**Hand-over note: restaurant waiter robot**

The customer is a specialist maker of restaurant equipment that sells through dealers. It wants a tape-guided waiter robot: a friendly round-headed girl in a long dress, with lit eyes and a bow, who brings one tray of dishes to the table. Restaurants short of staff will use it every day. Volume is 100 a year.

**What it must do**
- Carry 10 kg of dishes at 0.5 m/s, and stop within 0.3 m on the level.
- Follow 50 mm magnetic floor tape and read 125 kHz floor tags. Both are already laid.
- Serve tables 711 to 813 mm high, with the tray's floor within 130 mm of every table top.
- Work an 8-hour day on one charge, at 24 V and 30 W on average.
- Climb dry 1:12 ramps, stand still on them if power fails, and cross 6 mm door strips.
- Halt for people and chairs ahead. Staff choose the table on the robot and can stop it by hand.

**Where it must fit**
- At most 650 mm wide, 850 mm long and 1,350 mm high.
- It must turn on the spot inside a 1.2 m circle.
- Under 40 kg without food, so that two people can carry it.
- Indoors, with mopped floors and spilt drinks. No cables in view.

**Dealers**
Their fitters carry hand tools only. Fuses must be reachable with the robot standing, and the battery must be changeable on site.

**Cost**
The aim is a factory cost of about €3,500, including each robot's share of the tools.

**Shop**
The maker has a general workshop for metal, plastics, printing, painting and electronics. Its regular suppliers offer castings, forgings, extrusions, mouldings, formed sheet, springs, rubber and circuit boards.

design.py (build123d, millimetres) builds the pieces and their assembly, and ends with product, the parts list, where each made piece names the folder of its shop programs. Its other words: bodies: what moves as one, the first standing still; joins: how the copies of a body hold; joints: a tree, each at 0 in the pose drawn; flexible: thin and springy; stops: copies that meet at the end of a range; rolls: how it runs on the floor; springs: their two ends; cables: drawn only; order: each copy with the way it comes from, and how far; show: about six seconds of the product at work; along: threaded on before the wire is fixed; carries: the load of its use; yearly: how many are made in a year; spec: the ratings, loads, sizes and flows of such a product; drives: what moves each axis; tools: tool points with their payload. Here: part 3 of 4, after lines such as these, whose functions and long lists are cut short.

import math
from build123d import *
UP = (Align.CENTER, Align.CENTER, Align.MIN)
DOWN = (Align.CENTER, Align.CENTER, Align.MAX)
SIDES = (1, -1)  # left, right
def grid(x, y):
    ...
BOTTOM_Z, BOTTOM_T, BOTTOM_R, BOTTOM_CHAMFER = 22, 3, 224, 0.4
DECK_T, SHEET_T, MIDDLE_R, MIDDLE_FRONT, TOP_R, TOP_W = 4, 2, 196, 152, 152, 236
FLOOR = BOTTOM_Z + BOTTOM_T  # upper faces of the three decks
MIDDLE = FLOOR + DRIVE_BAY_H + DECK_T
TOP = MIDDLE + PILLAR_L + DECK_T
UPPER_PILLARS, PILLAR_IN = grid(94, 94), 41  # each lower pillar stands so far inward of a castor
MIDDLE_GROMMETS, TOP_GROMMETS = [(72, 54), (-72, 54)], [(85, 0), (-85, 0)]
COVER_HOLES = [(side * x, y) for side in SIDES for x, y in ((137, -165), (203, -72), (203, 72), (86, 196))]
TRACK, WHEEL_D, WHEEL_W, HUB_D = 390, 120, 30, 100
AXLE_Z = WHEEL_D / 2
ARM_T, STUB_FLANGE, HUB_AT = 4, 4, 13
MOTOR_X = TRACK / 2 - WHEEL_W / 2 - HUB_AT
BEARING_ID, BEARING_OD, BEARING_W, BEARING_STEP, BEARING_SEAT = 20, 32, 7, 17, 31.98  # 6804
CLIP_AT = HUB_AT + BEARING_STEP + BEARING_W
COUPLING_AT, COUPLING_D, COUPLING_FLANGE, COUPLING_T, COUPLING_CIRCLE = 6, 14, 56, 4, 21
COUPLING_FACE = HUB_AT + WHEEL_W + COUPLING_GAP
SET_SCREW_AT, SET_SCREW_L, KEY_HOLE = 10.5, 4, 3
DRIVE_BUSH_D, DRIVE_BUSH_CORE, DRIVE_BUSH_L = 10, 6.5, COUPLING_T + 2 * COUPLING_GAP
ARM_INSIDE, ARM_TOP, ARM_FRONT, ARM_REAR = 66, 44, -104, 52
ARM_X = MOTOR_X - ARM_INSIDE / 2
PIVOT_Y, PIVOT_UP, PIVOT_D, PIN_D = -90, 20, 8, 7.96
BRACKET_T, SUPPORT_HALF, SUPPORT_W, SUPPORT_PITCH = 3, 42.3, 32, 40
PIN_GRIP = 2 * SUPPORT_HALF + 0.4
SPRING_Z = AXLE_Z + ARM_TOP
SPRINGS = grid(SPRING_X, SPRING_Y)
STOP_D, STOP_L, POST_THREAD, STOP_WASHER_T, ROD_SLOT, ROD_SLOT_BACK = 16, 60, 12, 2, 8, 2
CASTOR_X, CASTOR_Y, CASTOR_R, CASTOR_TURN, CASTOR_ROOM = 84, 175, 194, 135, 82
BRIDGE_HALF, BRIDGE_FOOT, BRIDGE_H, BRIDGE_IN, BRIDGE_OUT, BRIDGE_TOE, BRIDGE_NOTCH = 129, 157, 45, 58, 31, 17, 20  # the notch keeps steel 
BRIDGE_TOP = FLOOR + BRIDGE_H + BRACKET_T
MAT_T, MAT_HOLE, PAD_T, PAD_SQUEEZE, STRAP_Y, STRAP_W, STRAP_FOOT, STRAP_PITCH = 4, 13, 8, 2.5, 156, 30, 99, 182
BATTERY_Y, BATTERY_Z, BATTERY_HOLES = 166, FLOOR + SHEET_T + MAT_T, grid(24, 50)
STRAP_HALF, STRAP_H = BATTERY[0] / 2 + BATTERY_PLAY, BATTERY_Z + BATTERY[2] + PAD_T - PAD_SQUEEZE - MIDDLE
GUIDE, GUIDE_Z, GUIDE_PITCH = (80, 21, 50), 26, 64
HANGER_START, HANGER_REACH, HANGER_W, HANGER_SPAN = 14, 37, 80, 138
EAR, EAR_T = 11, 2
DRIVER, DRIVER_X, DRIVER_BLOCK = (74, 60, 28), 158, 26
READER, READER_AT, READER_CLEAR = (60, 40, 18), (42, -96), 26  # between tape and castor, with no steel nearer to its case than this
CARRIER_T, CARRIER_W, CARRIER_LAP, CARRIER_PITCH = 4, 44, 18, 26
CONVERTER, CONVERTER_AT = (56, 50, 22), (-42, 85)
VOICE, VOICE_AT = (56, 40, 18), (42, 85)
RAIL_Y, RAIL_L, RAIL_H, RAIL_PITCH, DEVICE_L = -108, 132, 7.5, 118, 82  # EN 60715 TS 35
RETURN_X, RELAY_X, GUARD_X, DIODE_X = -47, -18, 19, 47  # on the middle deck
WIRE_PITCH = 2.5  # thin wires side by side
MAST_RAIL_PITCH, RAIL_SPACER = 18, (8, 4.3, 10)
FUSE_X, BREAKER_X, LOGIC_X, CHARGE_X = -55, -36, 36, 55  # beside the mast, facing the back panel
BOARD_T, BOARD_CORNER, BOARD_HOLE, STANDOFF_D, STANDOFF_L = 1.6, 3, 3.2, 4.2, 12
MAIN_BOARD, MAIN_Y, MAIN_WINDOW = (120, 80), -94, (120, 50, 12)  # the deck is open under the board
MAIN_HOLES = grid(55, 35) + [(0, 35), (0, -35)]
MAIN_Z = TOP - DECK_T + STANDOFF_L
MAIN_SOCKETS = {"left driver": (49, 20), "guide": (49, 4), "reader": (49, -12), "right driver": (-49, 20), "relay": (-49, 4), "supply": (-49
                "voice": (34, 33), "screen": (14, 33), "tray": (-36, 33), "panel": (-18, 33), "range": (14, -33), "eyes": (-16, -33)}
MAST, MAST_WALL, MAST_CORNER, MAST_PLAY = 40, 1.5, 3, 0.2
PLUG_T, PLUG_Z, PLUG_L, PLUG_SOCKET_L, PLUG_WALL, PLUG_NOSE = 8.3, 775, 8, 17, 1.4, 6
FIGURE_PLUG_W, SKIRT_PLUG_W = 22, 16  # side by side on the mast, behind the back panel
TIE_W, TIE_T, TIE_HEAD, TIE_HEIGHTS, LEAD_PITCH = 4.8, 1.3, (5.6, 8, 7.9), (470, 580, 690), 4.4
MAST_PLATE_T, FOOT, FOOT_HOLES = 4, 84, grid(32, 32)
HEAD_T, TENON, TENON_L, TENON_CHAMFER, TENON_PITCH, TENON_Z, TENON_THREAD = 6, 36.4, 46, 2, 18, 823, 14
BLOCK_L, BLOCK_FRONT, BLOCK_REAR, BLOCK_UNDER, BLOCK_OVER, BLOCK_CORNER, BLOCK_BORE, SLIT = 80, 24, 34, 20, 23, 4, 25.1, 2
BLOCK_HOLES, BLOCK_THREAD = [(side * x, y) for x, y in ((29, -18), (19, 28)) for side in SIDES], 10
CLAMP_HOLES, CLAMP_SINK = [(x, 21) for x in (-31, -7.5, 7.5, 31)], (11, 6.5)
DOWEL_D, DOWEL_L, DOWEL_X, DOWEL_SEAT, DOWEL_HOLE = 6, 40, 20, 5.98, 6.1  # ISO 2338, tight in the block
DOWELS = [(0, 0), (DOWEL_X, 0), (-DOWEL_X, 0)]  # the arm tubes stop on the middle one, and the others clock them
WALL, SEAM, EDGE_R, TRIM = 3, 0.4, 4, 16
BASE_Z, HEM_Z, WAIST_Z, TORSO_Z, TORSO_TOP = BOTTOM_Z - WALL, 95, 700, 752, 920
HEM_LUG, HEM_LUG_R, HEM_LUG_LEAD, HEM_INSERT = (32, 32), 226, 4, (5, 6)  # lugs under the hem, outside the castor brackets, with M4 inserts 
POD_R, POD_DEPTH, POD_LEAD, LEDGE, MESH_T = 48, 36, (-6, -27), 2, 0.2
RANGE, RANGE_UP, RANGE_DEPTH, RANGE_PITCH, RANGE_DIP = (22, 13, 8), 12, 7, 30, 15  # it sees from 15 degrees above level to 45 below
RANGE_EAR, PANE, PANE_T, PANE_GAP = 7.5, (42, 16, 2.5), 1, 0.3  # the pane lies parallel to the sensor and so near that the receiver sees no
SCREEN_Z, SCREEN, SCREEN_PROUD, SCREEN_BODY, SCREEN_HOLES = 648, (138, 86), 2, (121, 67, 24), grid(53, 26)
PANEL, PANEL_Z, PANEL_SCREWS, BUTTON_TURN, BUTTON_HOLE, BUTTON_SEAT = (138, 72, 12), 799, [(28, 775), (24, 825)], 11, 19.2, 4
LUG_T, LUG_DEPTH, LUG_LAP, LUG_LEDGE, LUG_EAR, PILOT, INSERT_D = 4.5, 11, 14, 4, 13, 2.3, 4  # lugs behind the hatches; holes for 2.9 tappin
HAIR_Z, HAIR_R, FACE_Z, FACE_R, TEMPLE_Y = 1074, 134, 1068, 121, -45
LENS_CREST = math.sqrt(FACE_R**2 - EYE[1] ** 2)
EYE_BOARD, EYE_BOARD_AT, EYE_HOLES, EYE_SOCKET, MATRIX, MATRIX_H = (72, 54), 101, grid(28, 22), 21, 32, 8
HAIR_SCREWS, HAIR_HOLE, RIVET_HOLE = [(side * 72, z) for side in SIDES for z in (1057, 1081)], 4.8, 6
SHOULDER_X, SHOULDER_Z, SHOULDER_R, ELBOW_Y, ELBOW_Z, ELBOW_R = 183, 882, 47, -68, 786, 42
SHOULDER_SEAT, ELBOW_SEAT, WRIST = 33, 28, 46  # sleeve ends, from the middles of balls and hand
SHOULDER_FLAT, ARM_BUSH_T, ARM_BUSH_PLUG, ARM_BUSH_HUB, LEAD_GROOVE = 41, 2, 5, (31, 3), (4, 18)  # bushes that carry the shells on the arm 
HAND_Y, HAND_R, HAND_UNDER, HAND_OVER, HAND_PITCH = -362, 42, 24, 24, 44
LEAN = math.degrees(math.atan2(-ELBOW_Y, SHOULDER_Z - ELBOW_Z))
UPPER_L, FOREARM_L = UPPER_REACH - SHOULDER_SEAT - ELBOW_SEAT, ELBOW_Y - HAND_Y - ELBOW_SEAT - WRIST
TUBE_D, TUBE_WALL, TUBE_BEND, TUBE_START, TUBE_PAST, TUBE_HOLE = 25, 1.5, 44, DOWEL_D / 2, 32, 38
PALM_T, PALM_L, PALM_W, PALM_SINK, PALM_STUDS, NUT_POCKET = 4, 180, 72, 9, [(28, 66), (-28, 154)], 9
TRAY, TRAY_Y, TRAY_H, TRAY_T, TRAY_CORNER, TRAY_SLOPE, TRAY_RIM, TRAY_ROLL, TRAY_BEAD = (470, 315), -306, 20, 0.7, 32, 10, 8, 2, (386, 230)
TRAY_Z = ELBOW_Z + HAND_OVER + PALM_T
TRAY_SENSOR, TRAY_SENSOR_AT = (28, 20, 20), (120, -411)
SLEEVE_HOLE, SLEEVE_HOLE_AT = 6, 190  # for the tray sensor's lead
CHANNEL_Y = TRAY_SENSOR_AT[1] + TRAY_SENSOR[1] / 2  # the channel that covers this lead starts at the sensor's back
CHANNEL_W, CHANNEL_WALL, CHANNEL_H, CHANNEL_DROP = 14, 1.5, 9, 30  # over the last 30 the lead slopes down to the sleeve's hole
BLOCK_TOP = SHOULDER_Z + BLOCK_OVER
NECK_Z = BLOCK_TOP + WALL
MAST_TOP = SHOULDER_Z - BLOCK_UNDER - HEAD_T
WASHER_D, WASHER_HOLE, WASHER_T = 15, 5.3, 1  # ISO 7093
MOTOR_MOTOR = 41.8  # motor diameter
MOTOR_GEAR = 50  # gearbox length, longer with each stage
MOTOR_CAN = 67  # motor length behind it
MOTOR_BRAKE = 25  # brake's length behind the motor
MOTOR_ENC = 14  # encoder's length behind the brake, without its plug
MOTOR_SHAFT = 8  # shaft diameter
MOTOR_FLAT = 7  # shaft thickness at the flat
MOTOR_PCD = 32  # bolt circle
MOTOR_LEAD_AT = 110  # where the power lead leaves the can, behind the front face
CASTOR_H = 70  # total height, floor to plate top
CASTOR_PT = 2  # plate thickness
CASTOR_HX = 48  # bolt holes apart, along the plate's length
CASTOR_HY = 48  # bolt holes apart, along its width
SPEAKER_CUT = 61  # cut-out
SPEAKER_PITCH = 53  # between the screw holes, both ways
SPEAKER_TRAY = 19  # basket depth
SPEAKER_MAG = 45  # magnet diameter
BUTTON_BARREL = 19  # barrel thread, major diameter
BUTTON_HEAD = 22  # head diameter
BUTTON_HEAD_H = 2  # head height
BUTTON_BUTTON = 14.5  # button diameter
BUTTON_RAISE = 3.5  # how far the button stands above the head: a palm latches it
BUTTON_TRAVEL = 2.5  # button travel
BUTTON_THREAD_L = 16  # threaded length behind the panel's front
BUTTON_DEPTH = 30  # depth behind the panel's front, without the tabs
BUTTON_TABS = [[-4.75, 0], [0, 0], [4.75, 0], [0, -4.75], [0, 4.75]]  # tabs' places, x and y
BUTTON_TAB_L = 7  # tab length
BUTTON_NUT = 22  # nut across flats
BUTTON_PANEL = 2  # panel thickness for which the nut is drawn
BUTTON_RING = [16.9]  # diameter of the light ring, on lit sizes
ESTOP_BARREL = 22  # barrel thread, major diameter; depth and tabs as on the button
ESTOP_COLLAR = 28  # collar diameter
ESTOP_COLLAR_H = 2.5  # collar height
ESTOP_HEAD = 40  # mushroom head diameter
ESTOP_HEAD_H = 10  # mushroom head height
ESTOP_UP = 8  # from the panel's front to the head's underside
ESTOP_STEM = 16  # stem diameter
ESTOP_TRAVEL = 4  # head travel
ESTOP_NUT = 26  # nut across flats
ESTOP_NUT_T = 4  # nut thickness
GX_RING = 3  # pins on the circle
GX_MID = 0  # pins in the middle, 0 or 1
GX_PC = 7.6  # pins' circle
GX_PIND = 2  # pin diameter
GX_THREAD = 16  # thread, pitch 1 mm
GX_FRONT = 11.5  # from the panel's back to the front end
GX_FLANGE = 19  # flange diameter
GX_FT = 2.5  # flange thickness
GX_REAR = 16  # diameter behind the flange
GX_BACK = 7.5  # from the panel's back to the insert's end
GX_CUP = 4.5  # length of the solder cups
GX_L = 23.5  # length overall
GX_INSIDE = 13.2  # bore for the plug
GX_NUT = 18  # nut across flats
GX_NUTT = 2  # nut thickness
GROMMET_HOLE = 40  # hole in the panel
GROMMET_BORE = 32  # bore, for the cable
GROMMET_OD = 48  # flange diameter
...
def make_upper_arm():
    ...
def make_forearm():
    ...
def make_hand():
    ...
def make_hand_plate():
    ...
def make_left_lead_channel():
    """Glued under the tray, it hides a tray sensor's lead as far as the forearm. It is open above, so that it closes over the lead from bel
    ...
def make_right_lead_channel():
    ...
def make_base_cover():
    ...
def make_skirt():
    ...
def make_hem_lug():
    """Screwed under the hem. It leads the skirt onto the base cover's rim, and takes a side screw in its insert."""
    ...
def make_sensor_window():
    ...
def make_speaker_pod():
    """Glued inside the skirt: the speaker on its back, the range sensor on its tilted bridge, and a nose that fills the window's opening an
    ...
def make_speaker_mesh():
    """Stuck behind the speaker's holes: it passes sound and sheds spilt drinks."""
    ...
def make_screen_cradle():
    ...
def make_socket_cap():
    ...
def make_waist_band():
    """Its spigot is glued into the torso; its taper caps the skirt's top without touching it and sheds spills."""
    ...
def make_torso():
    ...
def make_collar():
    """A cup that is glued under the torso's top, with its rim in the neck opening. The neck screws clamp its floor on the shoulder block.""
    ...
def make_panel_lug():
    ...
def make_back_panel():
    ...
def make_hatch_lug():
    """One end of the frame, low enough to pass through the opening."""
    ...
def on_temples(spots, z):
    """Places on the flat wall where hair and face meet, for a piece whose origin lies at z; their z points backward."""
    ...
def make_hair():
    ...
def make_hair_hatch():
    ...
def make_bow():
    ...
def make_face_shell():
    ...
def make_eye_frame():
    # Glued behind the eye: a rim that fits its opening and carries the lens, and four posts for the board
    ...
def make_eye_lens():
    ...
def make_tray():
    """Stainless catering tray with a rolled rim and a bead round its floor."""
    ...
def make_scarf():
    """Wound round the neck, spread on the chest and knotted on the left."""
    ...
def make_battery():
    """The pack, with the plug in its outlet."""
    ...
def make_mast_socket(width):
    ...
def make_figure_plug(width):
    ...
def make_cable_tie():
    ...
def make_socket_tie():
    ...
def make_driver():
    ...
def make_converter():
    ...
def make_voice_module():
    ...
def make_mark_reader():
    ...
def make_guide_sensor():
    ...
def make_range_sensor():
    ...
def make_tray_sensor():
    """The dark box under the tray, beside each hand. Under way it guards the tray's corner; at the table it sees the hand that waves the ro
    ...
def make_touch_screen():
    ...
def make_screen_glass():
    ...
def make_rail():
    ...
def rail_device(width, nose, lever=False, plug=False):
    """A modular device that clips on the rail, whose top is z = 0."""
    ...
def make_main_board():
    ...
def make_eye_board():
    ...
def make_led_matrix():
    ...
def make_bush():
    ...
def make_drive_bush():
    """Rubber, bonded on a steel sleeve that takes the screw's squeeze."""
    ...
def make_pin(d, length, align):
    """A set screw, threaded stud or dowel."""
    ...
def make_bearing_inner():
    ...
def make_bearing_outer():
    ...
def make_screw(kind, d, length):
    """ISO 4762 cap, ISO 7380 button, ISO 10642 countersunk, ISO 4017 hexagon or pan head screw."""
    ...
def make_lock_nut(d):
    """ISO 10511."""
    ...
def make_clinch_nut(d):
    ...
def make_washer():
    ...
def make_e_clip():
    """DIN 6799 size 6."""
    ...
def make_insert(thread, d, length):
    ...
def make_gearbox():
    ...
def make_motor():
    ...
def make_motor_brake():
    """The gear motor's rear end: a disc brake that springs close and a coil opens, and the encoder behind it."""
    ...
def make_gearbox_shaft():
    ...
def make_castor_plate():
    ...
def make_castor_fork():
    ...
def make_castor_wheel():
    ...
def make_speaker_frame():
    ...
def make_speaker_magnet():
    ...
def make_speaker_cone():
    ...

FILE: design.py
def make_speaker_terminals():
    inner = SPEAKER_MAG / 2 - 0.9
    long = min(SPEAKER_CUT / 2 - 0.8, SPEAKER_MAG / 2 + 8) - inner  # so that the tags pass the cut-out
    with BuildPart() as terminals:
        with Locations((0, -inner, -SPEAKER_TRAY)):
            Box(10, 2.8, 1, align=(Align.CENTER, Align.MAX, Align.MAX))  # fibre board under the bowl's floor
        with Locations((-3, -inner, -SPEAKER_TRAY - 1), (3, -inner, -SPEAKER_TRAY - 1)):
            Box(2.4, long, 0.5, align=(Align.CENTER, Align.MAX, Align.MAX))
    return terminals.part


def make_button_body():
    with BuildPart() as body:
        with Locations((0, 0, BUTTON_HEAD_H / 2)):
            Cylinder(BUTTON_HEAD / 2, BUTTON_HEAD_H)
        chamfer(body.edges().sort_by(Axis.Z)[-1], 0.8)
        with Locations((0, 0, -BUTTON_THREAD_L / 2)):
            Cylinder(BUTTON_BARREL / 2, BUTTON_THREAD_L)
        with Locations((0, 0, -BUTTON_DEPTH / 2)):
            Cylinder(BUTTON_BARREL / 2 - 1, BUTTON_DEPTH)  # plastic switch block
        with Locations(*[(x, y, -BUTTON_DEPTH - BUTTON_TAB_L / 2) for x, y in BUTTON_TABS]):
            Box(0.5, 2.2 if BUTTON_BARREL < 14 else 2.8, BUTTON_TAB_L)
        with Locations(*[Location((x, y, -BUTTON_DEPTH - BUTTON_TAB_L + 2), (0, 90, 0)) for x, y in BUTTON_TABS]):
            Cylinder(0.6, 1, mode=Mode.SUBTRACT)
        for ring in BUTTON_RING:  # light ring round the button
            with Locations((0, 0, BUTTON_HEAD_H)):
                Cylinder(ring / 2, 0.5, mode=Mode.SUBTRACT)
        with Locations((0, 0, BUTTON_HEAD_H - 2.6 - BUTTON_TRAVEL)):
            Cylinder(BUTTON_BUTTON / 2 + 0.1, 9, align=(Align.CENTER, Align.CENTER, Align.MIN), mode=Mode.SUBTRACT)
    return body.part


def make_button():
    with BuildPart() as button:
        with Locations((0, 0, BUTTON_HEAD_H - 2.5)):
            Cylinder(BUTTON_BUTTON / 2, 2.5 + BUTTON_RAISE, align=(Align.CENTER, Align.CENTER, Align.MIN))
        fillet(button.edges().sort_by(Axis.Z)[-1], 0.25)
    return button.part


def make_button_nut():
    with BuildPart() as nut:
        with BuildSketch(Plane.XY.offset(-BUTTON_PANEL)):
            RegularPolygon(BUTTON_NUT / 2, 6, major_radius=False)
            Circle(BUTTON_BARREL / 2 + 0.04, mode=Mode.SUBTRACT)
        extrude(amount=-3)
    return nut.part


def make_emergency_stop_body():
    with BuildPart() as body:
        Cylinder(ESTOP_COLLAR / 2, ESTOP_COLLAR_H, align=UP)
        Cylinder(ESTOP_BARREL / 2, BUTTON_THREAD_L, align=DOWN)
        Cylinder(ESTOP_BARREL / 2 - 1, BUTTON_DEPTH, align=DOWN)  # switch block
        with Locations(*[(x, y, -BUTTON_DEPTH) for x, y in BUTTON_TABS]):
            Box(0.5, 2.8, BUTTON_TAB_L, align=DOWN)
        with Locations((0, 0, -ESTOP_TRAVEL - 0.1)):
            Cylinder(ESTOP_STEM / 2 + 0.1, 2 * ESTOP_TRAVEL, align=UP, mode=Mode.SUBTRACT)
    return body.part


def make_emergency_stop_head():
    with BuildPart() as head:
        with Locations((0, 0, ESTOP_UP)):
            Cylinder(ESTOP_HEAD / 2, ESTOP_HEAD_H, align=UP)
        fillet(head.edges().sort_by(Axis.Z)[-1], 4)
        Cylinder(ESTOP_STEM / 2, ESTOP_UP + 1, align=UP)
    return head.part


def make_emergency_stop_nut():
    with BuildPart() as nut:
        with BuildSketch():
            RegularPolygon(ESTOP_NUT / 2, 6, major_radius=False)
            Circle(ESTOP_BARREL / 2 + 0.04, mode=Mode.SUBTRACT)
        extrude(amount=-ESTOP_NUT_T)
    return nut.part


def make_charging_socket():
    with BuildPart() as shell:
        with BuildSketch(Plane.XY.offset(-GX_BACK)):
            Circle(GX_REAR / 2)
        extrude(amount=GX_BACK)
        with BuildSketch(Plane.XY.offset(-GX_FT)):
            Circle(GX_FLANGE / 2)
        extrude(amount=GX_FT)
        with BuildSketch():
            Circle(GX_THREAD / 2)
        extrude(amount=GX_FRONT)
        chamfer(shell.faces().sort_by(Axis.Z)[-1].edges(), 0.4)
        Cylinder(GX_INSIDE / 2, 3 * GX_L, mode=Mode.SUBTRACT)
        with Locations((0, GX_INSIDE / 2, 0)):  # the slot for the plug's key
            Box(2.2, 1.2, GX_FRONT + 1, align=(Align.CENTER, Align.CENTER, Align.MIN), mode=Mode.SUBTRACT)
    return shell.part


def make_socket_insert():
    with BuildPart() as insert:
        with Locations((0, 0, -GX_BACK)):
            Cylinder(GX_INSIDE / 2 - 0.03, GX_BACK + 1, align=(Align.CENTER, Align.CENTER, Align.MIN))
        with PolarLocations(GX_PC / 2, GX_RING, start_angle=90 + 180 / GX_RING):
            Cylinder(GX_PIND / 2 + 0.03, 3 * GX_L, mode=Mode.SUBTRACT)
        if GX_MID:
            Cylinder(GX_PIND / 2 + 0.03, 3 * GX_L, mode=Mode.SUBTRACT)
    return insert.part


def make_socket_pins():
    with BuildPart() as pins:
        with BuildSketch(Plane.XY.offset(-GX_BACK - GX_CUP)) as ends:
            with PolarLocations(GX_PC / 2, GX_RING, start_angle=90 + 180 / GX_RING):
                Circle(GX_PIND / 2)
            if GX_MID:
                Circle(GX_PIND / 2)
        extrude(amount=GX_L - 2)
        chamfer(pins.faces().group_by(Axis.Z)[-1].edges(), 0.2 * GX_PIND)
        with BuildSketch(Plane.XY.offset(-GX_BACK - GX_CUP)):  # hollow ends for the solder
            with PolarLocations(GX_PC / 2, GX_RING, start_angle=90 + 180 / GX_RING):
                Circle(0.32 * GX_PIND)
            if GX_MID:
                Circle(0.32 * GX_PIND)
        extrude(amount=GX_CUP - 0.5, mode=Mode.SUBTRACT)
    return pins.part


def make_socket_nut():
    with BuildPart() as nut:
        with BuildSketch(Plane.XY.offset(2)):
            RegularPolygon(GX_NUT / 2, 6, major_radius=False)
            Circle(GX_THREAD / 2 + 0.04, mode=Mode.SUBTRACT)
        extrude(amount=GX_NUTT)
    return nut.part


def make_grommet():
    with BuildPart() as grommet:
        Cylinder(GROMMET_OD / 2, GROMMET_F, align=UP)
        Cylinder(GROMMET_HOLE / 2, DECK_T, align=DOWN)
        with Locations((0, 0, -DECK_T)):
            Cone(GROMMET_HOLE / 2 - 0.5, GROMMET_LIP / 2, GROMMET_F, align=DOWN)
        Hole(GROMMET_BORE / 2)
        fillet(grommet.edges().group_by(Axis.Z)[-1], 1)
    return grommet.part

def make_circlip():
    inner = CIRCLIP_GROOVE / 2  # it sits on the groove's floor
    across = CIRCLIP_GAP / 2 + CIRCLIP_WIDE / 2  # from the middle to a plier hole
    with BuildPart() as ring:
        with BuildSketch() as flat:
            with Locations((0, 0.2 * CIRCLIP_B)):
                Circle(inner + 0.8 * CIRCLIP_B)  # off centre: the ring thins towards its lugs
            with Locations((-across, -0.6 * inner), (across, -0.6 * inner)):
                Rectangle(CIRCLIP_WIDE, inner + CIRCLIP_LUG, align=(Align.CENTER, Align.MAX))
            Circle(inner + CIRCLIP_LUG, mode=Mode.INTERSECT)
            Circle(inner, mode=Mode.SUBTRACT)
            Rectangle(CIRCLIP_GAP, inner + 2 * CIRCLIP_LUG, align=(Align.CENTER, Align.MAX), mode=Mode.SUBTRACT)
            fillet(flat.vertices(), 0.15 * CIRCLIP_B)
            down = math.sqrt((inner + CIRCLIP_LUG - CIRCLIP_HOLE) ** 2 - across**2)
            with Locations((-across, -down), (across, -down)):
                Circle(CIRCLIP_HOLE / 2, mode=Mode.SUBTRACT)  # for the pliers
        extrude(amount=CIRCLIP_T)
    return ring.part


def make_rivet_nut(d):
    body, head, length, threaded, neck = RIVET_NUTS[d]
    with BuildPart() as nut:
        Cylinder(head / 2, RIVET_HT, align=UP)
        Cylinder(body / 2, length - RIVET_HT, align=DOWN)
        chamfer(nut.faces().sort_by(Axis.Z)[0].edges(), 0.4)
        with Locations((0, 0, (RIVET_HT - length) / 2 - 0.3)):
            with PolarLocations(body / 2, 24):  # straight knurl
                Box(0.3, 0.06 * body, length - RIVET_HT - 0.6, mode=Mode.SUBTRACT)
        Hole(d / 2)
        with Locations((0, 0, RIVET_HT - length + threaded)):  # the neck that folds
            Cylinder(neck / 2, length, align=UP, mode=Mode.SUBTRACT)
    return nut.part


def make_tray_stud():
    up = (Align.CENTER, Align.CENTER, Align.MIN)
    with BuildPart() as stud:
        Cylinder(STUD_FLANGE / 2, STUD_H, align=up)
        chamfer(stud.edges().group_by(Axis.Z)[-1], 0.25 * STUD_H)
        Cylinder(STUD_M / 2 - 0.33 * STUD_PITCH, 2, align=up)  # plain neck, where the rolled thread runs out
        with Locations((0, 0, 2)):
            Cylinder(STUD_M / 2, STUD_L - 2, align=up)  # the thread, at its major diameter
        chamfer(stud.edges().group_by(Axis.Z)[-1], 0.6 * STUD_PITCH)
    return stud.part


# ---------------------------------------------------------------- where the copies stand

FLIP = Rot(180, 0, 0)
AXLES = [Location((side * MOTOR_X, 0, AXLE_Z), (0, side * 90, 0)) * Rot(0, 0, 90 - side * 90) for side in SIDES]
PIVOTS = [Location((side * ARM_X, PIVOT_Y, AXLE_Z + PIVOT_UP), (0, -side * 90, 0)) for side in SIDES]
CASTOR_PLATES = [place * Pos(x, 0, BRIDGE_H) for side, bracket in zip(SIDES, AT_BRACKETS) for place, x in ((AT_BRIDGE, side * CASTOR_X), (bracket, 0))]
CASTORS = [Pos(place.position) * Rot(0, 0, -90) for place in CASTOR_PLATES]
CASTOR_HOLES = plan([place * Pos(*spot) for place in CASTOR_PLATES for spot in grid(CASTOR_HX / 2, CASTOR_HY / 2)])
SHOULDERS = [Location((side * SHOULDER_X, 0, SHOULDER_Z), (-LEAN, 0, 0)) * Rot(0, 0, 90 - side * 90) for side in SIDES]
ELBOWS = [Pos(side * SHOULDER_X, ELBOW_Y, ELBOW_Z) for side in SIDES]
HANDS = [Pos(side * SHOULDER_X, HAND_Y, ELBOW_Z) for side in SIDES]
HAIR, FACE, BLOCK = Pos(0, 0, HAIR_Z), Pos(0, 0, FACE_Z), Pos(0, 0, SHOULDER_Z)
EYE_BOARDS = [FACE * eye * Pos(0, 0, EYE_BOARD_AT) * FLIP * Rot(0, 0, turn) for eye, turn in zip(AT_EYES, (0, 180))]
HANGER = Pos(0, -CASTOR_Y, BRIDGE_TOP) * Rot(0, 0, -90)
GUIDE_AT = Pos(0, -CASTOR_Y - HANGER_REACH - SHEET_T, GUIDE_Z + GUIDE[2] / 2)
BATTERY_AT, STRAP_AT = Pos(0, BATTERY_Y, BATTERY_Z), Pos(0, STRAP_Y, MIDDLE)
DECK_RAIL, MAST_RAIL = Pos(0, RAIL_Y, MIDDLE), Location((0, -MAST / 2 - RIVET_HT - RAIL_SPACER[2] - 1, PANEL_Z), (-90, 0, 0))
FIGURE_PLUG_AT, SKIRT_PLUG_AT = (Pos(x / 2, (MAST + PLUG_T) / 2, PLUG_Z) for x in (FIGURE_PLUG_W - MAST, MAST - SKIRT_PLUG_W))
SPEAKER_AT = AT_SPEAKER * Pos(0, 0, -POD_DEPTH - 2)
RANGE_AT = AT_SPEAKER * AT_RANGE
SCREEN_AT = AT_SCREEN * Pos(0, 0, SCREEN_PROUD)
SOCKET_AT = AT_SOCKET * Pos(0, 0, -WALL - 0.2)
DECK_DEVICES = {"Return terminal": RETURN_X, "Relay": RELAY_X, "Battery guard": GUARD_X, "Charge diode": DIODE_X}
MAST_DEVICES = {"Fuse holder": FUSE_X, "Breaker": BREAKER_X, "Logic fuse": LOGIC_X, "Charge fuse": CHARGE_X}
CASE_EARS = ears(DRIVER, AT_DRIVERS[0]) + ears(DRIVER, AT_DRIVERS[1]) + ears(CONVERTER, AT_CONVERTER) + ears(VOICE, AT_VOICE)


def level(spots, z, turn=Pos()):
    return [Pos(x, y, z) * turn for x, y in spots]


def on_each(places, *others):
    return [place * other for place in places for other in others]


def round_about(radius, z, start=0):
    return [Rot(0, 0, start + 90 * k) * Pos(radius, 0, z) for k in range(4)]


def pair(x=0, y=0):
    return [(side * x / 2, side * y / 2) for side in SIDES]


PLACES = {
    "Bottom plate": [Pos(0, 0, BOTTOM_Z)],
    "Middle plate": [Pos(0, 0, MIDDLE - DECK_T)],
    "Top plate": [Pos(0, 0, TOP - DECK_T)],
    "Pillar": level(UPPER_PILLARS, MIDDLE),
    "Lower pillar": level(LOWER_PILLARS, BRIDGE_TOP),
    "Pillar screw": level(LOWER_PILLARS, CASTOR_H, FLIP) + level(LOWER_PILLARS, MIDDLE) + level(UPPER_PILLARS, MIDDLE - DECK_T, FLIP) + level(UPPER_PILLARS, TOP),
    "Grommet": level(MIDDLE_GROMMETS, MIDDLE) + level(TOP_GROMMETS, TOP),
    "Castor bridge": [AT_BRIDGE],
    "Castor bracket": AT_BRACKETS,
    "Bridge screw": on_each(AT_FEET, Pos(0, 0, -BOTTOM_T) * FLIP),
    "Bridge nut": on_each(AT_FEET, Pos(0, 0, BRACKET_T)),
    "Castor plate": CASTOR_PLATES,
    **dict.fromkeys(("Castor fork", "Castor wheel"), CASTORS),
    "Castor screw": [Pos(x, y, BRIDGE_TOP + SHEET_T * (abs(x) < CASTOR_X and y < -CASTOR_Y)) for x, y in CASTOR_HOLES],  # two also hold the sensor bracket
    "Castor nut": level(CASTOR_HOLES, CASTOR_H - CASTOR_PT, FLIP),
    "Pivot support": [Pos(side * ARM_X, PIVOT_Y, FLOOR) for side in SIDES],
    "Support screw": [Pos(x + shift, PIVOT_Y, BOTTOM_Z) * FLIP for x, shift in grid(ARM_X, SUPPORT_PITCH / 2)],
    "Support nut": [Pos(x + shift, PIVOT_Y, FLOOR + BRACKET_T) for x, shift in grid(ARM_X, SUPPORT_PITCH / 2)],
    "Pivot pin": PIVOTS,
    "Pin clip": on_each(PIVOTS, *[Rot(0, turn, 0) * Pos(0, 0, PIN_GRIP / 2) * Rot(0, 0, 90) for turn in (0, 180)]),
    "Bush": on_each(PIVOTS, *[turn * Pos(0, 0, ARM_INSIDE / 2 + ARM_T) for turn in (Pos(), FLIP)]),
    "Left swing arm": [Pos(MOTOR_X, 0, AXLE_Z)],
    "Right swing arm": [Pos(-MOTOR_X, 0, AXLE_Z)],
    "Stop post": level(SPRINGS, FLOOR),
    "Stop screw": level(SPRINGS, BOTTOM_Z, FLIP),
    **dict.fromkeys(("Stop washer", "Spring rod"), level(SPRINGS, FLOOR + STOP_L)),
    "Spring": level(SPRINGS, SPRING_Z),
    **dict.fromkeys(("Gearbox", "Motor", "Motor brake", "Gearbox shaft", "Stub axle", "Coupling"), AXLES),
    "Motor screw": on_each(AXLES, *round_about(MOTOR_PCD / 2, ARM_T + STUB_FLANGE, 45)),
    **dict.fromkeys(("Bearing inner ring", "Bearing outer ring"), on_each(AXLES, Pos(0, 0, HUB_AT), Pos(0, 0, HUB_AT + BEARING_STEP))),
    "Bearing spacer": on_each(AXLES, Pos(0, 0, HUB_AT + BEARING_W)),
    "Circlip": on_each(AXLES, Pos(0, 0, CLIP_AT)),
    "Wheel hub": on_each(AXLES, Pos(0, 0, HUB_AT)),
    "Tyre": on_each(AXLES, Pos(0, 0, HUB_AT + WHEEL_W / 2)),
    "Drive bush": on_each(AXLES, *round_about(COUPLING_CIRCLE, COUPLING_FACE + COUPLING_T / 2)),
    "Coupling screw": on_each(AXLES, *round_about(COUPLING_CIRCLE, HUB_AT + WHEEL_W + DRIVE_BUSH_L)),
    "Set screw": on_each(AXLES, Location((MOTOR_FLAT - MOTOR_SHAFT / 2 + SET_SCREW_L, 0, SET_SCREW_AT), (0, 90, 0))),
    "Battery tray": [AT_BATTERY_TRAY],
    "Floor screw": level(FLOOR_HOLES, FLOOR + SHEET_T),
    "Battery mat": [AT_BATTERY_TRAY * Pos(0, 0, SHEET_T)],
    "Battery": [BATTERY_AT],
    "Battery strap": [STRAP_AT],
    "Battery pad": [STRAP_AT * Pos(0, 0, STRAP_H - PAD_T)],
    "Strap screw": on_each([STRAP_AT], *level(pair(STRAP_PITCH), SHEET_T)),
    "Strap nut": on_each([STRAP_AT], *level(pair(STRAP_PITCH), -DECK_T, FLIP)),
    "Floor nut": level(COVER_HOLES, FLOOR) + level(FLOOR_HOLES, BOTTOM_Z, FLIP),
    "Sensor bracket": [HANGER],
    "Guide sensor": [GUIDE_AT],
    "Guide screw": [GUIDE_AT * Location((side * GUIDE_PITCH / 2, SHEET_T, 0), (-90, 0, 0)) for side in SIDES],
    "Reader carrier": [AT_READER * Pos(0, 0, -CARRIER_T)],
    "Mark reader": [AT_READER],
    "Reader screw": on_each(ears(READER, AT_READER), FLIP * Pos(0, 0, EAR_T + CARRIER_T)),
    "Reader nut": ears(READER, AT_READER),
    "Driver": AT_DRIVERS,
    "Converter": [AT_CONVERTER],
    "Voice module": [AT_VOICE],
    "Case screw": on_each([AT_READER], *level(CARRIER_HOLES, -CARRIER_T, FLIP)) + CASE_EARS,
    "Case nut": on_each([AT_READER], *level(CARRIER_HOLES, BOTTOM_T)) + on_each(CASE_EARS, FLIP * Pos(0, 0, EAR_T + DECK_T)),
    "Rail": [DECK_RAIL, MAST_RAIL],
    "Rail screw": on_each([DECK_RAIL], *level(pair(RAIL_PITCH), 1)),
    "Rail nut": on_each([DECK_RAIL], *level(pair(RAIL_PITCH), -DECK_T, FLIP)),
    "Rail spacer": on_each([MAST_RAIL], *level(pair(MAST_RAIL_PITCH), 1)),
    "Spacer screw": on_each([MAST_RAIL], *level(pair(MAST_RAIL_PITCH), 0, FLIP)),
    "Mast nut": on_each([MAST_RAIL], *level(pair(MAST_RAIL_PITCH), 1 + RAIL_SPACER[2] + RIVET_HT, FLIP)),
    **{name: [rail * Pos(x, 0, RAIL_H)] for rail, devices in ((DECK_RAIL, DECK_DEVICES), (MAST_RAIL, MAST_DEVICES)) for name, x in devices.items()},
    "Standoff": on_each([Pos(0, MAIN_Y)], *level(MAIN_HOLES, TOP - DECK_T)),
    "Main board": [Pos(0, MAIN_Y, MAIN_Z)],
    "Board screw": on_each([Pos(0, MAIN_Y)], *level(MAIN_HOLES, MAIN_Z + BOARD_T)),
    "Mast": [Pos(0, 0, MIDDLE)],
    "Mast foot": [Pos(0, 0, MIDDLE), Pos(0, 0, TOP - DECK_T - MAST_PLATE_T)],
    "Foot screw": level(FOOT_HOLES, MIDDLE - DECK_T, FLIP) + level(FOOT_HOLES, TOP),
    "Foot nut": level(FOOT_HOLES, MIDDLE + MAST_PLATE_T) + level(FOOT_HOLES, TOP - DECK_T - MAST_PLATE_T, FLIP),
    **dict.fromkeys(("Mast socket", "Figure plug"), [FIGURE_PLUG_AT]),
    **dict.fromkeys(("Skirt socket", "Skirt plug"), [SKIRT_PLUG_AT]),
    "Socket tie": [Pos(0, 0, PLUG_Z - PLUG_SOCKET_L + TIE_W)],
    "Cable tie": [Pos(0, 0, z) for z in TIE_HEIGHTS],
    "Mast head": [Pos(0, 0, MAST_TOP)],
    "Mast screw": [Location((x, MAST / 2, TENON_Z), (-90, 0, 0)) for x, _ in pair(TENON_PITCH)],
    "Tray sensor": [Pos(side * TRAY_SENSOR_AT[0], TRAY_SENSOR_AT[1], TRAY_Z) for side in SIDES],
    "Left lead channel": [Pos(TRAY_SENSOR_AT[0], CHANNEL_Y, TRAY_Z)],
    "Right lead channel": [Pos(-TRAY_SENSOR_AT[0], CHANNEL_Y, TRAY_Z)],
    "Shoulder block": [BLOCK],
    "Block screw": level(BLOCK_HOLES, MAST_TOP, FLIP),
    "Arm dowel": level(DOWELS, SHOULDER_Z - BLOCK_UNDER),
    "Clamp screw": level(CLAMP_HOLES, BLOCK_TOP - CLAMP_SINK[1]),
    **dict.fromkeys(("Base cover", "Skirt", "Torso", "Panel lug", "Back panel"), [Pos()]),
    "Waist band": [Pos(0, 0, WAIST_Z)],
    "Collar": [Pos(0, 0, BLOCK_TOP)],
    "Hem lug": AT_HEM_LUGS,
    "Hem insert": on_each(AT_SIDE_SCREWS, Pos(0, 0, -WALL)),
    "Hem screw": AT_HEM_SCREWS,
    "Side screw": AT_SIDE_SCREWS,
    "Cover washer": level(COVER_HOLES, BASE_Z, FLIP),
    "Cover screw": level(COVER_HOLES, BASE_Z - WASHER_T, FLIP),
    **dict.fromkeys(("Charging socket", "Socket insert", "Socket pins"), [SOCKET_AT]),
    "Socket nut": [AT_SOCKET * Pos(0, 0, -2)],
    "Socket cap": [AT_SOCKET * Pos(0, 0, GX_NUTT)],
    "Sensor window": [RANGE_AT * Pos(0, 0, RANGE[2] + PANE_GAP)],
    **dict.fromkeys(("Speaker pod", "Speaker mesh"), [AT_SPEAKER]),
    **dict.fromkeys(("Speaker frame", "Speaker magnet", "Speaker cone", "Speaker terminals"), [SPEAKER_AT]),
    "Speaker screw": on_each([SPEAKER_AT], *level(grid(SPEAKER_PITCH / 2, SPEAKER_PITCH / 2), 0, FLIP)),
    "Range sensor": [RANGE_AT],
    "Range screw": on_each([RANGE_AT], *level(pair(RANGE_PITCH), 1.5)),
    "Screen cradle": [AT_SCREEN],
    "Touch screen": [SCREEN_AT],
    "Screen glass": [SCREEN_AT * Pos(0, 0, 3)],
    "Screen screw": on_each([SCREEN_AT], *level(SCREEN_HOLES, -SCREEN_BODY[2] - WALL, FLIP)),
    **dict.fromkeys(("Button body", "Button"), AT_BUTTONS[:1]),
    "Button nut": on_each(AT_BUTTONS[:1], Pos(0, 0, BUTTON_PANEL - BUTTON_SEAT)),
    **dict.fromkeys(("Emergency stop body", "Emergency stop head"), AT_BUTTONS[1:]),
    "Emergency stop nut": on_each(AT_BUTTONS[1:], Pos(0, 0, -BUTTON_SEAT)),
    "Hatch lug": on_each([HAIR], *AT_HATCH_LUGS),
    "Hatch screw": AT_PANEL_SCREWS + on_each([HAIR], *AT_HATCH_SCREWS),
    "Insert": on_each(AT_PANEL_SCREWS + on_each([HAIR], *AT_HATCH_SCREWS), Pos(0, 0, -WALL)),
    "Left arm tube": [Pos(SHOULDER_X, 0, SHOULDER_Z)],
    "Right arm tube": [Pos(-SHOULDER_X, 0, SHOULDER_Z)],
    "Shoulder ball": SHOULDERS,
    "Upper arm": on_each(SHOULDERS, Pos(0, 0, -SHOULDER_SEAT - UPPER_L)),
    "Elbow ball": ELBOWS,
    "Arm bush": [place for shoulder, elbow, side in zip(SHOULDERS, ELBOWS, SIDES)
                 for place in (shoulder * Location((-SHOULDER_FLAT, 0, 0), (0, -90, 90 - side * 90)), elbow * Location((0, -ELBOW_SEAT, 0), (-90, 0, 0)))],
    "Forearm": [elbow * Location((0, -ELBOW_SEAT, 0), (90, 0, side * 90)) for elbow, side in zip(ELBOWS, SIDES)],
    "Hand": HANDS,
    "Hand plate": on_each(HANDS, Pos(0, 0, HAND_OVER)),
    "Hand screw": on_each(HANDS, *level(pair(y=HAND_PITCH), HAND_OVER + PALM_T)),
    "Hand nut": on_each(HANDS, *level(pair(y=HAND_PITCH), NUT_POCKET - HAND_UNDER, FLIP)),
    "Tray": [Pos(0, TRAY_Y, TRAY_Z)],
    "Tray stud": on_each(HANDS, *level(PALM_STUDS, HAND_OVER + PALM_T, FLIP)),
    "Tray nut": on_each(HANDS, *level(PALM_STUDS, HAND_OVER, FLIP)),
    "Face shell": [FACE],
    "Neck washer": level(BLOCK_HOLES, NECK_Z + WALL),
    "Neck screw": level(BLOCK_HOLES, NECK_Z + WALL + WASHER_T),
    "Rivet nut": on_each(on_temples(HAIR_SCREWS, 0), Pos(0, 0, -RIVET_HT)),
    "Eye frame": on_each([FACE], *AT_EYES),
    "Eye lens": [FACE * eye * Pos(0, 0, LENS_CREST) for eye in AT_EYES],
    "Eye board": EYE_BOARDS,
    "LED matrix": on_each(EYE_BOARDS, *level(pair(MATRIX), 0, FLIP)),
    "Eye screw": on_each(EYE_BOARDS, *level(EYE_HOLES, BOARD_T)),
    **dict.fromkeys(("Hair", "Hair hatch"), [HAIR]),
    "Hair screw": on_each(on_temples(HAIR_SCREWS, 0), Pos(0, 0, WALL)),
    "Bow": [HAIR * AT_BOW],
    "Bow screw": [HAIR * place * Pos(0, 0, -WALL) * FLIP for place in AT_BOW_SCREWS],
    "Scarf": [Pos(0, 0, TORSO_TOP)],
}


def placed(name, piece):
    return [place * piece for place in PLACES[name]]


if __name__ == "__main__":
    assembly = Compound(children=[
        *placed("Bottom plate", make_bottom_plate()),  # Bottom plate
        *placed("Middle plate", make_middle_plate()),  # Middle plate
        *placed("Top plate", make_top_plate()),  # Top plate
        *placed("Pillar", make_pillar()),  # Pillar
        *placed("Lower pillar", make_lower_pillar()),  # Lower pillar
        *placed("Pillar screw", make_screw("button", 8, 16)),  # Pillar screw
        *placed("Grommet", make_grommet()),  # Grommet
        *placed("Castor bridge", make_castor_bridge()),  # Castor bridge
        *placed("Castor bracket", make_castor_bracket()),  # Castor bracket
        *placed("Bridge screw", make_screw("button", 6, 16)),  # Bridge screw
        *placed("Bridge nut", make_lock_nut(6)),  # Bridge nut
        *placed("Castor plate", make_castor_plate()),  # Castor plate
        *placed("Castor fork", make_castor_fork()),  # Castor fork
        *placed("Castor wheel", make_castor_wheel()),  # Castor wheel
        *placed("Castor screw", make_screw("button", 6, 16)),  # Castor screw
        *placed("Castor nut", make_lock_nut(6)),  # Castor nut
        *placed("Pivot support", make_pivot_support()),  # Pivot support
        *placed("Support screw", make_screw("button", 6, 16)),  # Support screw
        *placed("Support nut", make_lock_nut(6)),  # Support nut
        *placed("Pivot pin", make_pivot_pin()),  # Pivot pin
        *placed("Pin clip", make_e_clip()),  # Pin clip
        *placed("Bush", make_bush()),  # Bush
        *placed("Left swing arm", make_left_swing_arm()),  # Left swing arm
        *placed("Right swing arm", make_right_swing_arm()),  # Right swing arm
        *placed("Stop post", make_stop_post()),  # Stop post
        *placed("Stop screw", make_screw("button", 6, 12)),  # Stop screw
        *placed("Stop washer", make_stop_washer()),  # Stop washer
        *placed("Spring rod", make_spring_rod()),  # Spring rod
        *placed("Spring", make_spring()),  # Spring
        *placed("Gearbox", make_gearbox()),  # Gearbox
        *placed("Motor", make_motor()),  # Motor
        *placed("Motor brake", make_motor_brake()),  # Motor brake
        *placed("Gearbox shaft", make_gearbox_shaft()),  # Gearbox shaft
        *placed("Stub axle", make_stub_axle()),  # Stub axle
        *placed("Coupling", make_coupling()),  # Coupling
        *placed("Motor screw", make_screw("cap", 4, 14)),  # Motor screw
        *placed("Bearing inner ring", make_bearing_inner()),  # Bearing inner ring
        *placed("Bearing outer ring", make_bearing_outer()),  # Bearing outer ring
        *placed("Bearing spacer", make_bearing_spacer()),  # Bearing spacer
        *placed("Circlip", make_circlip()),  # Circlip
        *placed("Wheel hub", make_wheel_hub()),  # Wheel hub
        *placed("Tyre", make_tyre()),  # Tyre
        *placed("Coupling screw", make_screw("cap", 4, 12)),  # Coupling screw
        *placed("Drive bush", make_drive_bush()),  # Drive bush
        *placed("Set screw", make_pin(4, SET_SCREW_L, DOWN)),  # Set screw
        *placed("Battery tray", make_battery_tray()),  # Battery tray
        *placed("Floor screw", make_screw("button", 5, 8)),  # Floor screw
        *placed("Battery mat", make_battery_mat()),  # Battery mat
        *placed("Battery", make_battery()),  # Battery
        *placed("Battery strap", make_battery_strap()),  # Battery strap
        *placed("Battery pad", make_battery_pad()),  # Battery pad
        *placed("Strap screw", make_screw("button", 5, 10)),  # Strap screw
        *placed("Strap nut", make_clinch_nut(5)),  # Strap nut
        *placed("Floor nut", make_clinch_nut(5)),  # Floor nut
        *placed("Sensor bracket", make_sensor_bracket()),  # Sensor bracket
        *placed("Guide sensor", make_guide_sensor()),  # Guide sensor
        *placed("Guide screw", make_screw("button", 4, 8)),  # Guide screw
        *placed("Mark reader", make_mark_reader()),  # Mark reader
        *placed("Reader carrier", make_reader_carrier()),  # Reader carrier
        *placed("Reader screw", make_screw("button", 4, 14)),  # Reader screw
        *placed("Reader nut", make_lock_nut(4)),  # Reader nut
        *placed("Driver", make_driver()),  # Driver
        *placed("Converter", make_converter()),  # Converter
        *placed("Voice module", make_voice_module()),  # Voice module
        *placed("Case screw", make_screw("button", 4, 10)),  # Case screw
        *placed("Case nut", make_clinch_nut(4)),  # Case nut
        *placed("Rail", make_rail()),  # Rail
        *placed("Rail screw", make_screw("button", 4, 8)),  # Rail screw
        *placed("Rail nut", make_clinch_nut(4)),  # Rail nut
        *placed("Rail spacer", ring(*RAIL_SPACER)),  # Rail spacer
        *placed("Spacer screw", make_screw("button", 4, 25)),  # Spacer screw
        *placed("Mast nut", make_rivet_nut(4)),  # Mast nut
        *placed("Charge fuse", rail_device(18, 62)),  # Charge fuse
        *placed("Logic fuse", rail_device(18, 62)),  # Logic fuse
        *placed("Fuse holder", rail_device(18, 62)),  # Fuse holder
        *placed("Relay", rail_device(36, 66)),  # Relay
        *placed("Breaker", rail_device(18, 66, lever=True)),  # Breaker
        *placed("Return terminal", rail_device(20, 48)),  # Return terminal
        *placed("Battery guard", rail_device(36, 66)),  # Battery guard
        *placed("Charge diode", rail_device(18, 58, plug=True)),  # Charge diode
        *placed("Standoff", ring(STANDOFF_D, 3, STANDOFF_L)),  # Standoff
        *placed("Main board", make_main_board()),  # Main board
        *placed("Board screw", make_screw("pan", 3, 8)),  # Board screw
        *placed("Mast", make_mast()),  # Mast
        *placed("Mast foot", make_mast_foot()),  # Mast foot
        *placed("Foot screw", make_screw("button", 6, 20)),  # Foot screw
        *placed("Foot nut", make_lock_nut(6)),  # Foot nut
        *placed("Mast socket", make_mast_socket(FIGURE_PLUG_W)),  # Mast socket
        *placed("Figure plug", make_figure_plug(FIGURE_PLUG_W)),  # Figure plug
        *placed("Skirt socket", make_mast_socket(SKIRT_PLUG_W)),  # Skirt socket
        *placed("Skirt plug", make_figure_plug(SKIRT_PLUG_W)),  # Skirt plug
        *placed("Socket tie", make_socket_tie()),  # Socket tie
        *placed("Cable tie", make_cable_tie()),  # Cable tie
        *placed("Mast head", make_mast_head()),  # Mast head
        *placed("Mast screw", make_screw("button", 6, 12)),  # Mast screw
        *placed("Tray sensor", make_tray_sensor()),  # Tray sensor
        *placed("Left lead channel", make_left_lead_channel()),  # Left lead channel
        *placed("Right lead channel", make_right_lead_channel()),  # Right lead channel
        *placed("Shoulder block", make_shoulder_block()),  # Shoulder block
        *placed("Block screw", make_screw("cap", 5, 14)),  # Block screw
        *placed("Arm dowel", make_pin(DOWEL_D, DOWEL_L, UP)),  # Arm dowel
        *placed("Clamp screw", make_screw("cap", 6, 35)),  # Clamp screw
        *placed("Base cover", make_base_cover()),  # Base cover
        *placed("Skirt", make_skirt()),  # Skirt
        *placed("Torso", make_torso()),  # Torso
        *placed("Back panel", make_back_panel()),  # Back panel
        *placed("Waist band", make_waist_band()),  # Waist band
        *placed("Collar", make_collar()),  # Collar
        *placed("Hem lug", make_hem_lug()),  # Hem lug
        *placed("Hem insert", make_insert(4, *HEM_INSERT)),  # Hem insert
        *placed("Hem screw", make_screw("pan", 3.5, 13)),  # Hem screw
        *placed("Side screw", make_screw("button", 4, 10)),  # Side screw
        *placed("Cover washer", make_washer()),  # Cover washer
        *placed("Cover screw", make_screw("button", 5, 10)),  # Cover screw
        *placed("Charging socket", make_charging_socket()),  # Charging socket
        *placed("Socket insert", make_socket_insert()),  # Socket insert
        *placed("Socket pins", make_socket_pins()),  # Socket pins
        *placed("Socket nut", make_socket_nut()),  # Socket nut
        *placed("Socket cap", make_socket_cap()),  # Socket cap
        *placed("Sensor window", make_sensor_window()),  # Sensor window

        *placed("Speaker pod", make_speaker_pod()),  # Speaker pod
        *placed("Speaker mesh", make_speaker_mesh()),  # Speaker mesh
        *placed("Speaker frame", make_speaker_frame()),  # Speaker frame
        *placed("Speaker magnet", make_speaker_magnet()),  # Speaker magnet
        *placed("Speaker cone", make_speaker_cone()),  # Speaker cone
        *placed("Speaker terminals", make_speaker_terminals()),  # Speaker terminals
        *placed("Speaker screw", make_screw("pan", 2.9, 9.5)),  # Speaker screw
        *placed("Range sensor", make_range_sensor()),  # Range sensor
        *placed("Range screw", make_screw("pan", 2.9, 9.5)),  # Range screw
        *placed("Screen cradle", make_screen_cradle()),  # Screen cradle
        *placed("Touch screen", make_touch_screen()),  # Touch screen
        *placed("Screen glass", make_screen_glass()),  # Screen glass
        *placed("Screen screw", make_screw("pan", 3, 8)),  # Screen screw
        *placed("Button body", make_button_body()),  # Button body
        *placed("Button", make_button()),  # Button
        *placed("Button nut", make_button_nut()),  # Button nut
        *placed("Emergency stop body", make_emergency_stop_body()),  # Emergency stop body
        *placed("Emergency stop head", make_emergency_stop_head()),  # Emergency stop head
        *placed("Emergency stop nut", make_emergency_stop_nut()),  # Emergency stop nut
        *placed("Panel lug", make_panel_lug()),  # Panel lug
        *placed("Hatch lug", make_hatch_lug()),  # Hatch lug
        *placed("Hatch screw", make_screw("sunk", 3, 8)),  # Hatch screw
        *placed("Insert", make_insert(3, INSERT_D, 5)),  # Insert
        *placed("Left arm tube", make_left_arm_tube()),  # Left arm tube
        *placed("Right arm tube", make_right_arm_tube()),  # Right arm tube
        *placed("Shoulder ball", make_shoulder_ball()),  # Shoulder ball
        *placed("Upper arm", make_upper_arm()),  # Upper arm
        *placed("Elbow ball", make_elbow_ball()),  # Elbow ball
        *placed("Arm bush", make_arm_bush()),  # Arm bush
        *placed("Forearm", make_forearm()),  # Forearm
        *placed("Hand", make_hand()),  # Hand
        *placed("Hand plate", make_hand_plate()),  # Hand plate
        *placed("Hand screw", make_screw("sunk", 4, 50)),  # Hand screw
        *placed("Hand nut", make_lock_nut(4)),  # Hand nut
        *placed("Tray", make_tray()),  # Tray
        *placed("Tray stud", make_tray_stud()),  # Tray stud
        *placed("Tray nut", make_lock_nut(4)),  # Tray nut
        *placed("Face shell", make_face_shell()),  # Face shell
        *placed("Neck washer", make_washer()),  # Neck washer
        *placed("Neck screw", make_screw("button", 5, 16)),  # Neck screw
        *placed("Rivet nut", make_rivet_nut(4)),  # Rivet nut
        *placed("Eye frame", make_eye_frame()),  # Eye frame
        *placed("Eye lens", make_eye_lens()),  # Eye lens
        *placed("Eye board", make_eye_board()),  # Eye board
        *placed("LED matrix", make_led_matrix()),  # LED matrix
        *placed("Eye screw", make_screw("pan", 2.9, 9.5)),  # Eye screw
        *placed("Hair", make_hair()),  # Hair
        *placed("Hair hatch", make_hair_hatch()),  # Hair hatch
        *placed("Hair screw", make_screw("button", 4, 16)),  # Hair screw
        *placed("Bow", make_bow()),  # Bow
        *placed("Bow screw", make_screw("pan", 2.9, 13)),  # Bow screw
        *placed("Scarf", make_scarf()),  # Scarf
    ])


# ---------------------------------------------------------------- harness


def lead(d, colour, *corners, first="frame"):
    """A cable along straight runs, with bends of over three diameters; its first end is fast to the body named."""
    points = [Vector(corner) for corner in corners]
    ways = [(b - a).normalized() for a, b in zip(points, points[1:])]
    stations = [(points[0], ways[0])]
    for corner, a, b in zip(points[1:], ways, ways[1:]):
        reach = 3.4 * d * math.tan(math.radians(a.get_angle(b)) / 2)
        stations += [(corner - a * reach, a), (corner + b * reach, b)]
    stations.append((points[-1], ways[-1]))
    return {"d": d, "finish": f"{colour} plastic", "through": [[first if k < 3 else "frame", list(point), list(way)] for k, (point, way) in enumerate(stations)]}


def at(place, x=0, y=0, z=0):
    return (place * Pos(x, y, z)).position


def to_board(socket, z):
    """The last two corners of a cable that comes down into a socket of the main board."""
    x, y = MAIN_SOCKETS[socket]
    return (x, y + MAIN_Y, z), (x, y + MAIN_Y, MAIN_Z + BOARD_T)


def on_mast(way, *heights):
    """Corners on one of the ways, side by side up the mast's back, that run through the figure's plug or the skirt's."""
    return [((way - 4) * LEAD_PITCH, (MAST + LEAD_PITCH) / 2, z) for z in heights]


def on_front(way, *heights):
    """Corners on one of the four ways of the power wires, up the mast's front."""
    return [((way - 2.5) * LEAD_PITCH, -(MAST + LEAD_PITCH) / 2, z) for z in heights]


def terminal(name, end, row, out=14, pole=0, beside=0):
    """The first two corners of a wire from a rail device; end 1 is the rear one on the deck, and the lower one on the mast. A wide device has poles 1 and -1; further wires lie beside the first."""
    return [at(PLACES[name][0], 9 * pole + WIRE_PITCH * beside, end * (DEVICE_L / 2 + reach), 14 + 14 * row) for reach in (0, out)]


def to_driver(side, block, x, z):
    """The last two corners of a cable that comes down into a driver's power block (1) or signal block (-1), x outward from its middle."""
    return [(side * (DRIVER_X + x), -block * DRIVER_BLOCK, height) for height in (z, MIDDLE + DRIVER[2] + 10)]


def through(grommet, x, y, *heights):
    return [(grommet[0] + math.copysign(1, grommet[0]) * x, grommet[1] + y, z) for z in heights]


def motor_leads(n, hand):
    """Power and encoder, in slack loops up to the driver, and the brake's pair likewise: plus to the relay, minus to the return terminal."""
    side, axle, grommet = SIDES[n - 1], AXLES[n - 1], MIDDLE_GROMMETS[n - 1]
    outlet, brake = (at(axle, -MOTOR_MOTOR / 2, 0, -behind) for behind in (MOTOR_LEAD_AT, MOTOR_GEAR + MOTOR_CAN + MOTOR_BRAKE / 2))
    encoder = at(axle, 0, -0.2 * MOTOR_MOTOR, -MOTOR_GEAR - MOTOR_CAN - MOTOR_BRAKE - MOTOR_ENC - 4.5)
    cores = (("red", 0, terminal("Relay", 1, 1, 42, side)), ("black", WIRE_PITCH, terminal("Return terminal", 1, 0, 42, beside=2 * side)))
    return [
        lead(6, "black", outlet, (outlet.X, 0, 122), (side * 14, 98, 96), (side * 66, 98, 96), *through(grommet, -6, 4, 116, 240), *to_driver(side, 1, -19, 240), first=f"{hand} swing"),
        lead(3, "grey", encoder, (-side * 5, encoder.Y, AXLE_Z), (-side * 5, -side * 40, AXLE_Z), (-side * 5, -side * 40, 138), *through(grommet, -6, -6, 138, 222), *to_driver(side, -1, -8, 222), first=f"{hand} swing"),
        *[lead(2, colour, brake + (side * shift, 0, 0), (brake.X + side * shift, 0, 116), (side * (40 + shift), shift - 60, 100), (side * (71 - shift), shift - 60, 110),
               *through(grommet, -1 - shift, -11, 132, end[0].Z), (side * (71 - shift), end[1].Y, end[0].Z), *end[::-1], first=f"{hand} swing") for colour, shift, end in cores],
    ]


def tray_lead(side, way):
    """Under the tray into the forearm, and beside the arm tube into the torso."""
    beside, hole = TUBE_D / 2 + 3, ELBOW_Y - ELBOW_SEAT - SLEEVE_HOLE_AT
    x, y, z = TRAY_SENSOR_AT[0], TRAY_SENSOR_AT[1] + TRAY_SENSOR[1] / 2, TRAY_Z - 4
    left = [(x, y, z), (x, hole - CHANNEL_DROP, z), (x, hole, ELBOW_Z), *[at(ELBOWS[0] * Rot(0, turn, 0), 0, hole - ELBOW_Y + run, -beside) for turn, run in ((90, 0), (90, 40), (45, 90), (0, 140))],
            at(ELBOWS[0], 0, 8, -beside), at(SHOULDERS[0], 0, beside), at(SHOULDERS[0], -110, beside), (32, 50, 850)]
    plug = on_mast(way, 800, PLUG_Z + PLUG_L)
    return lead(3, "black", *[(side * x, y, z) for x, y, z in left], (plug[0][0], 48, 820), *plug)
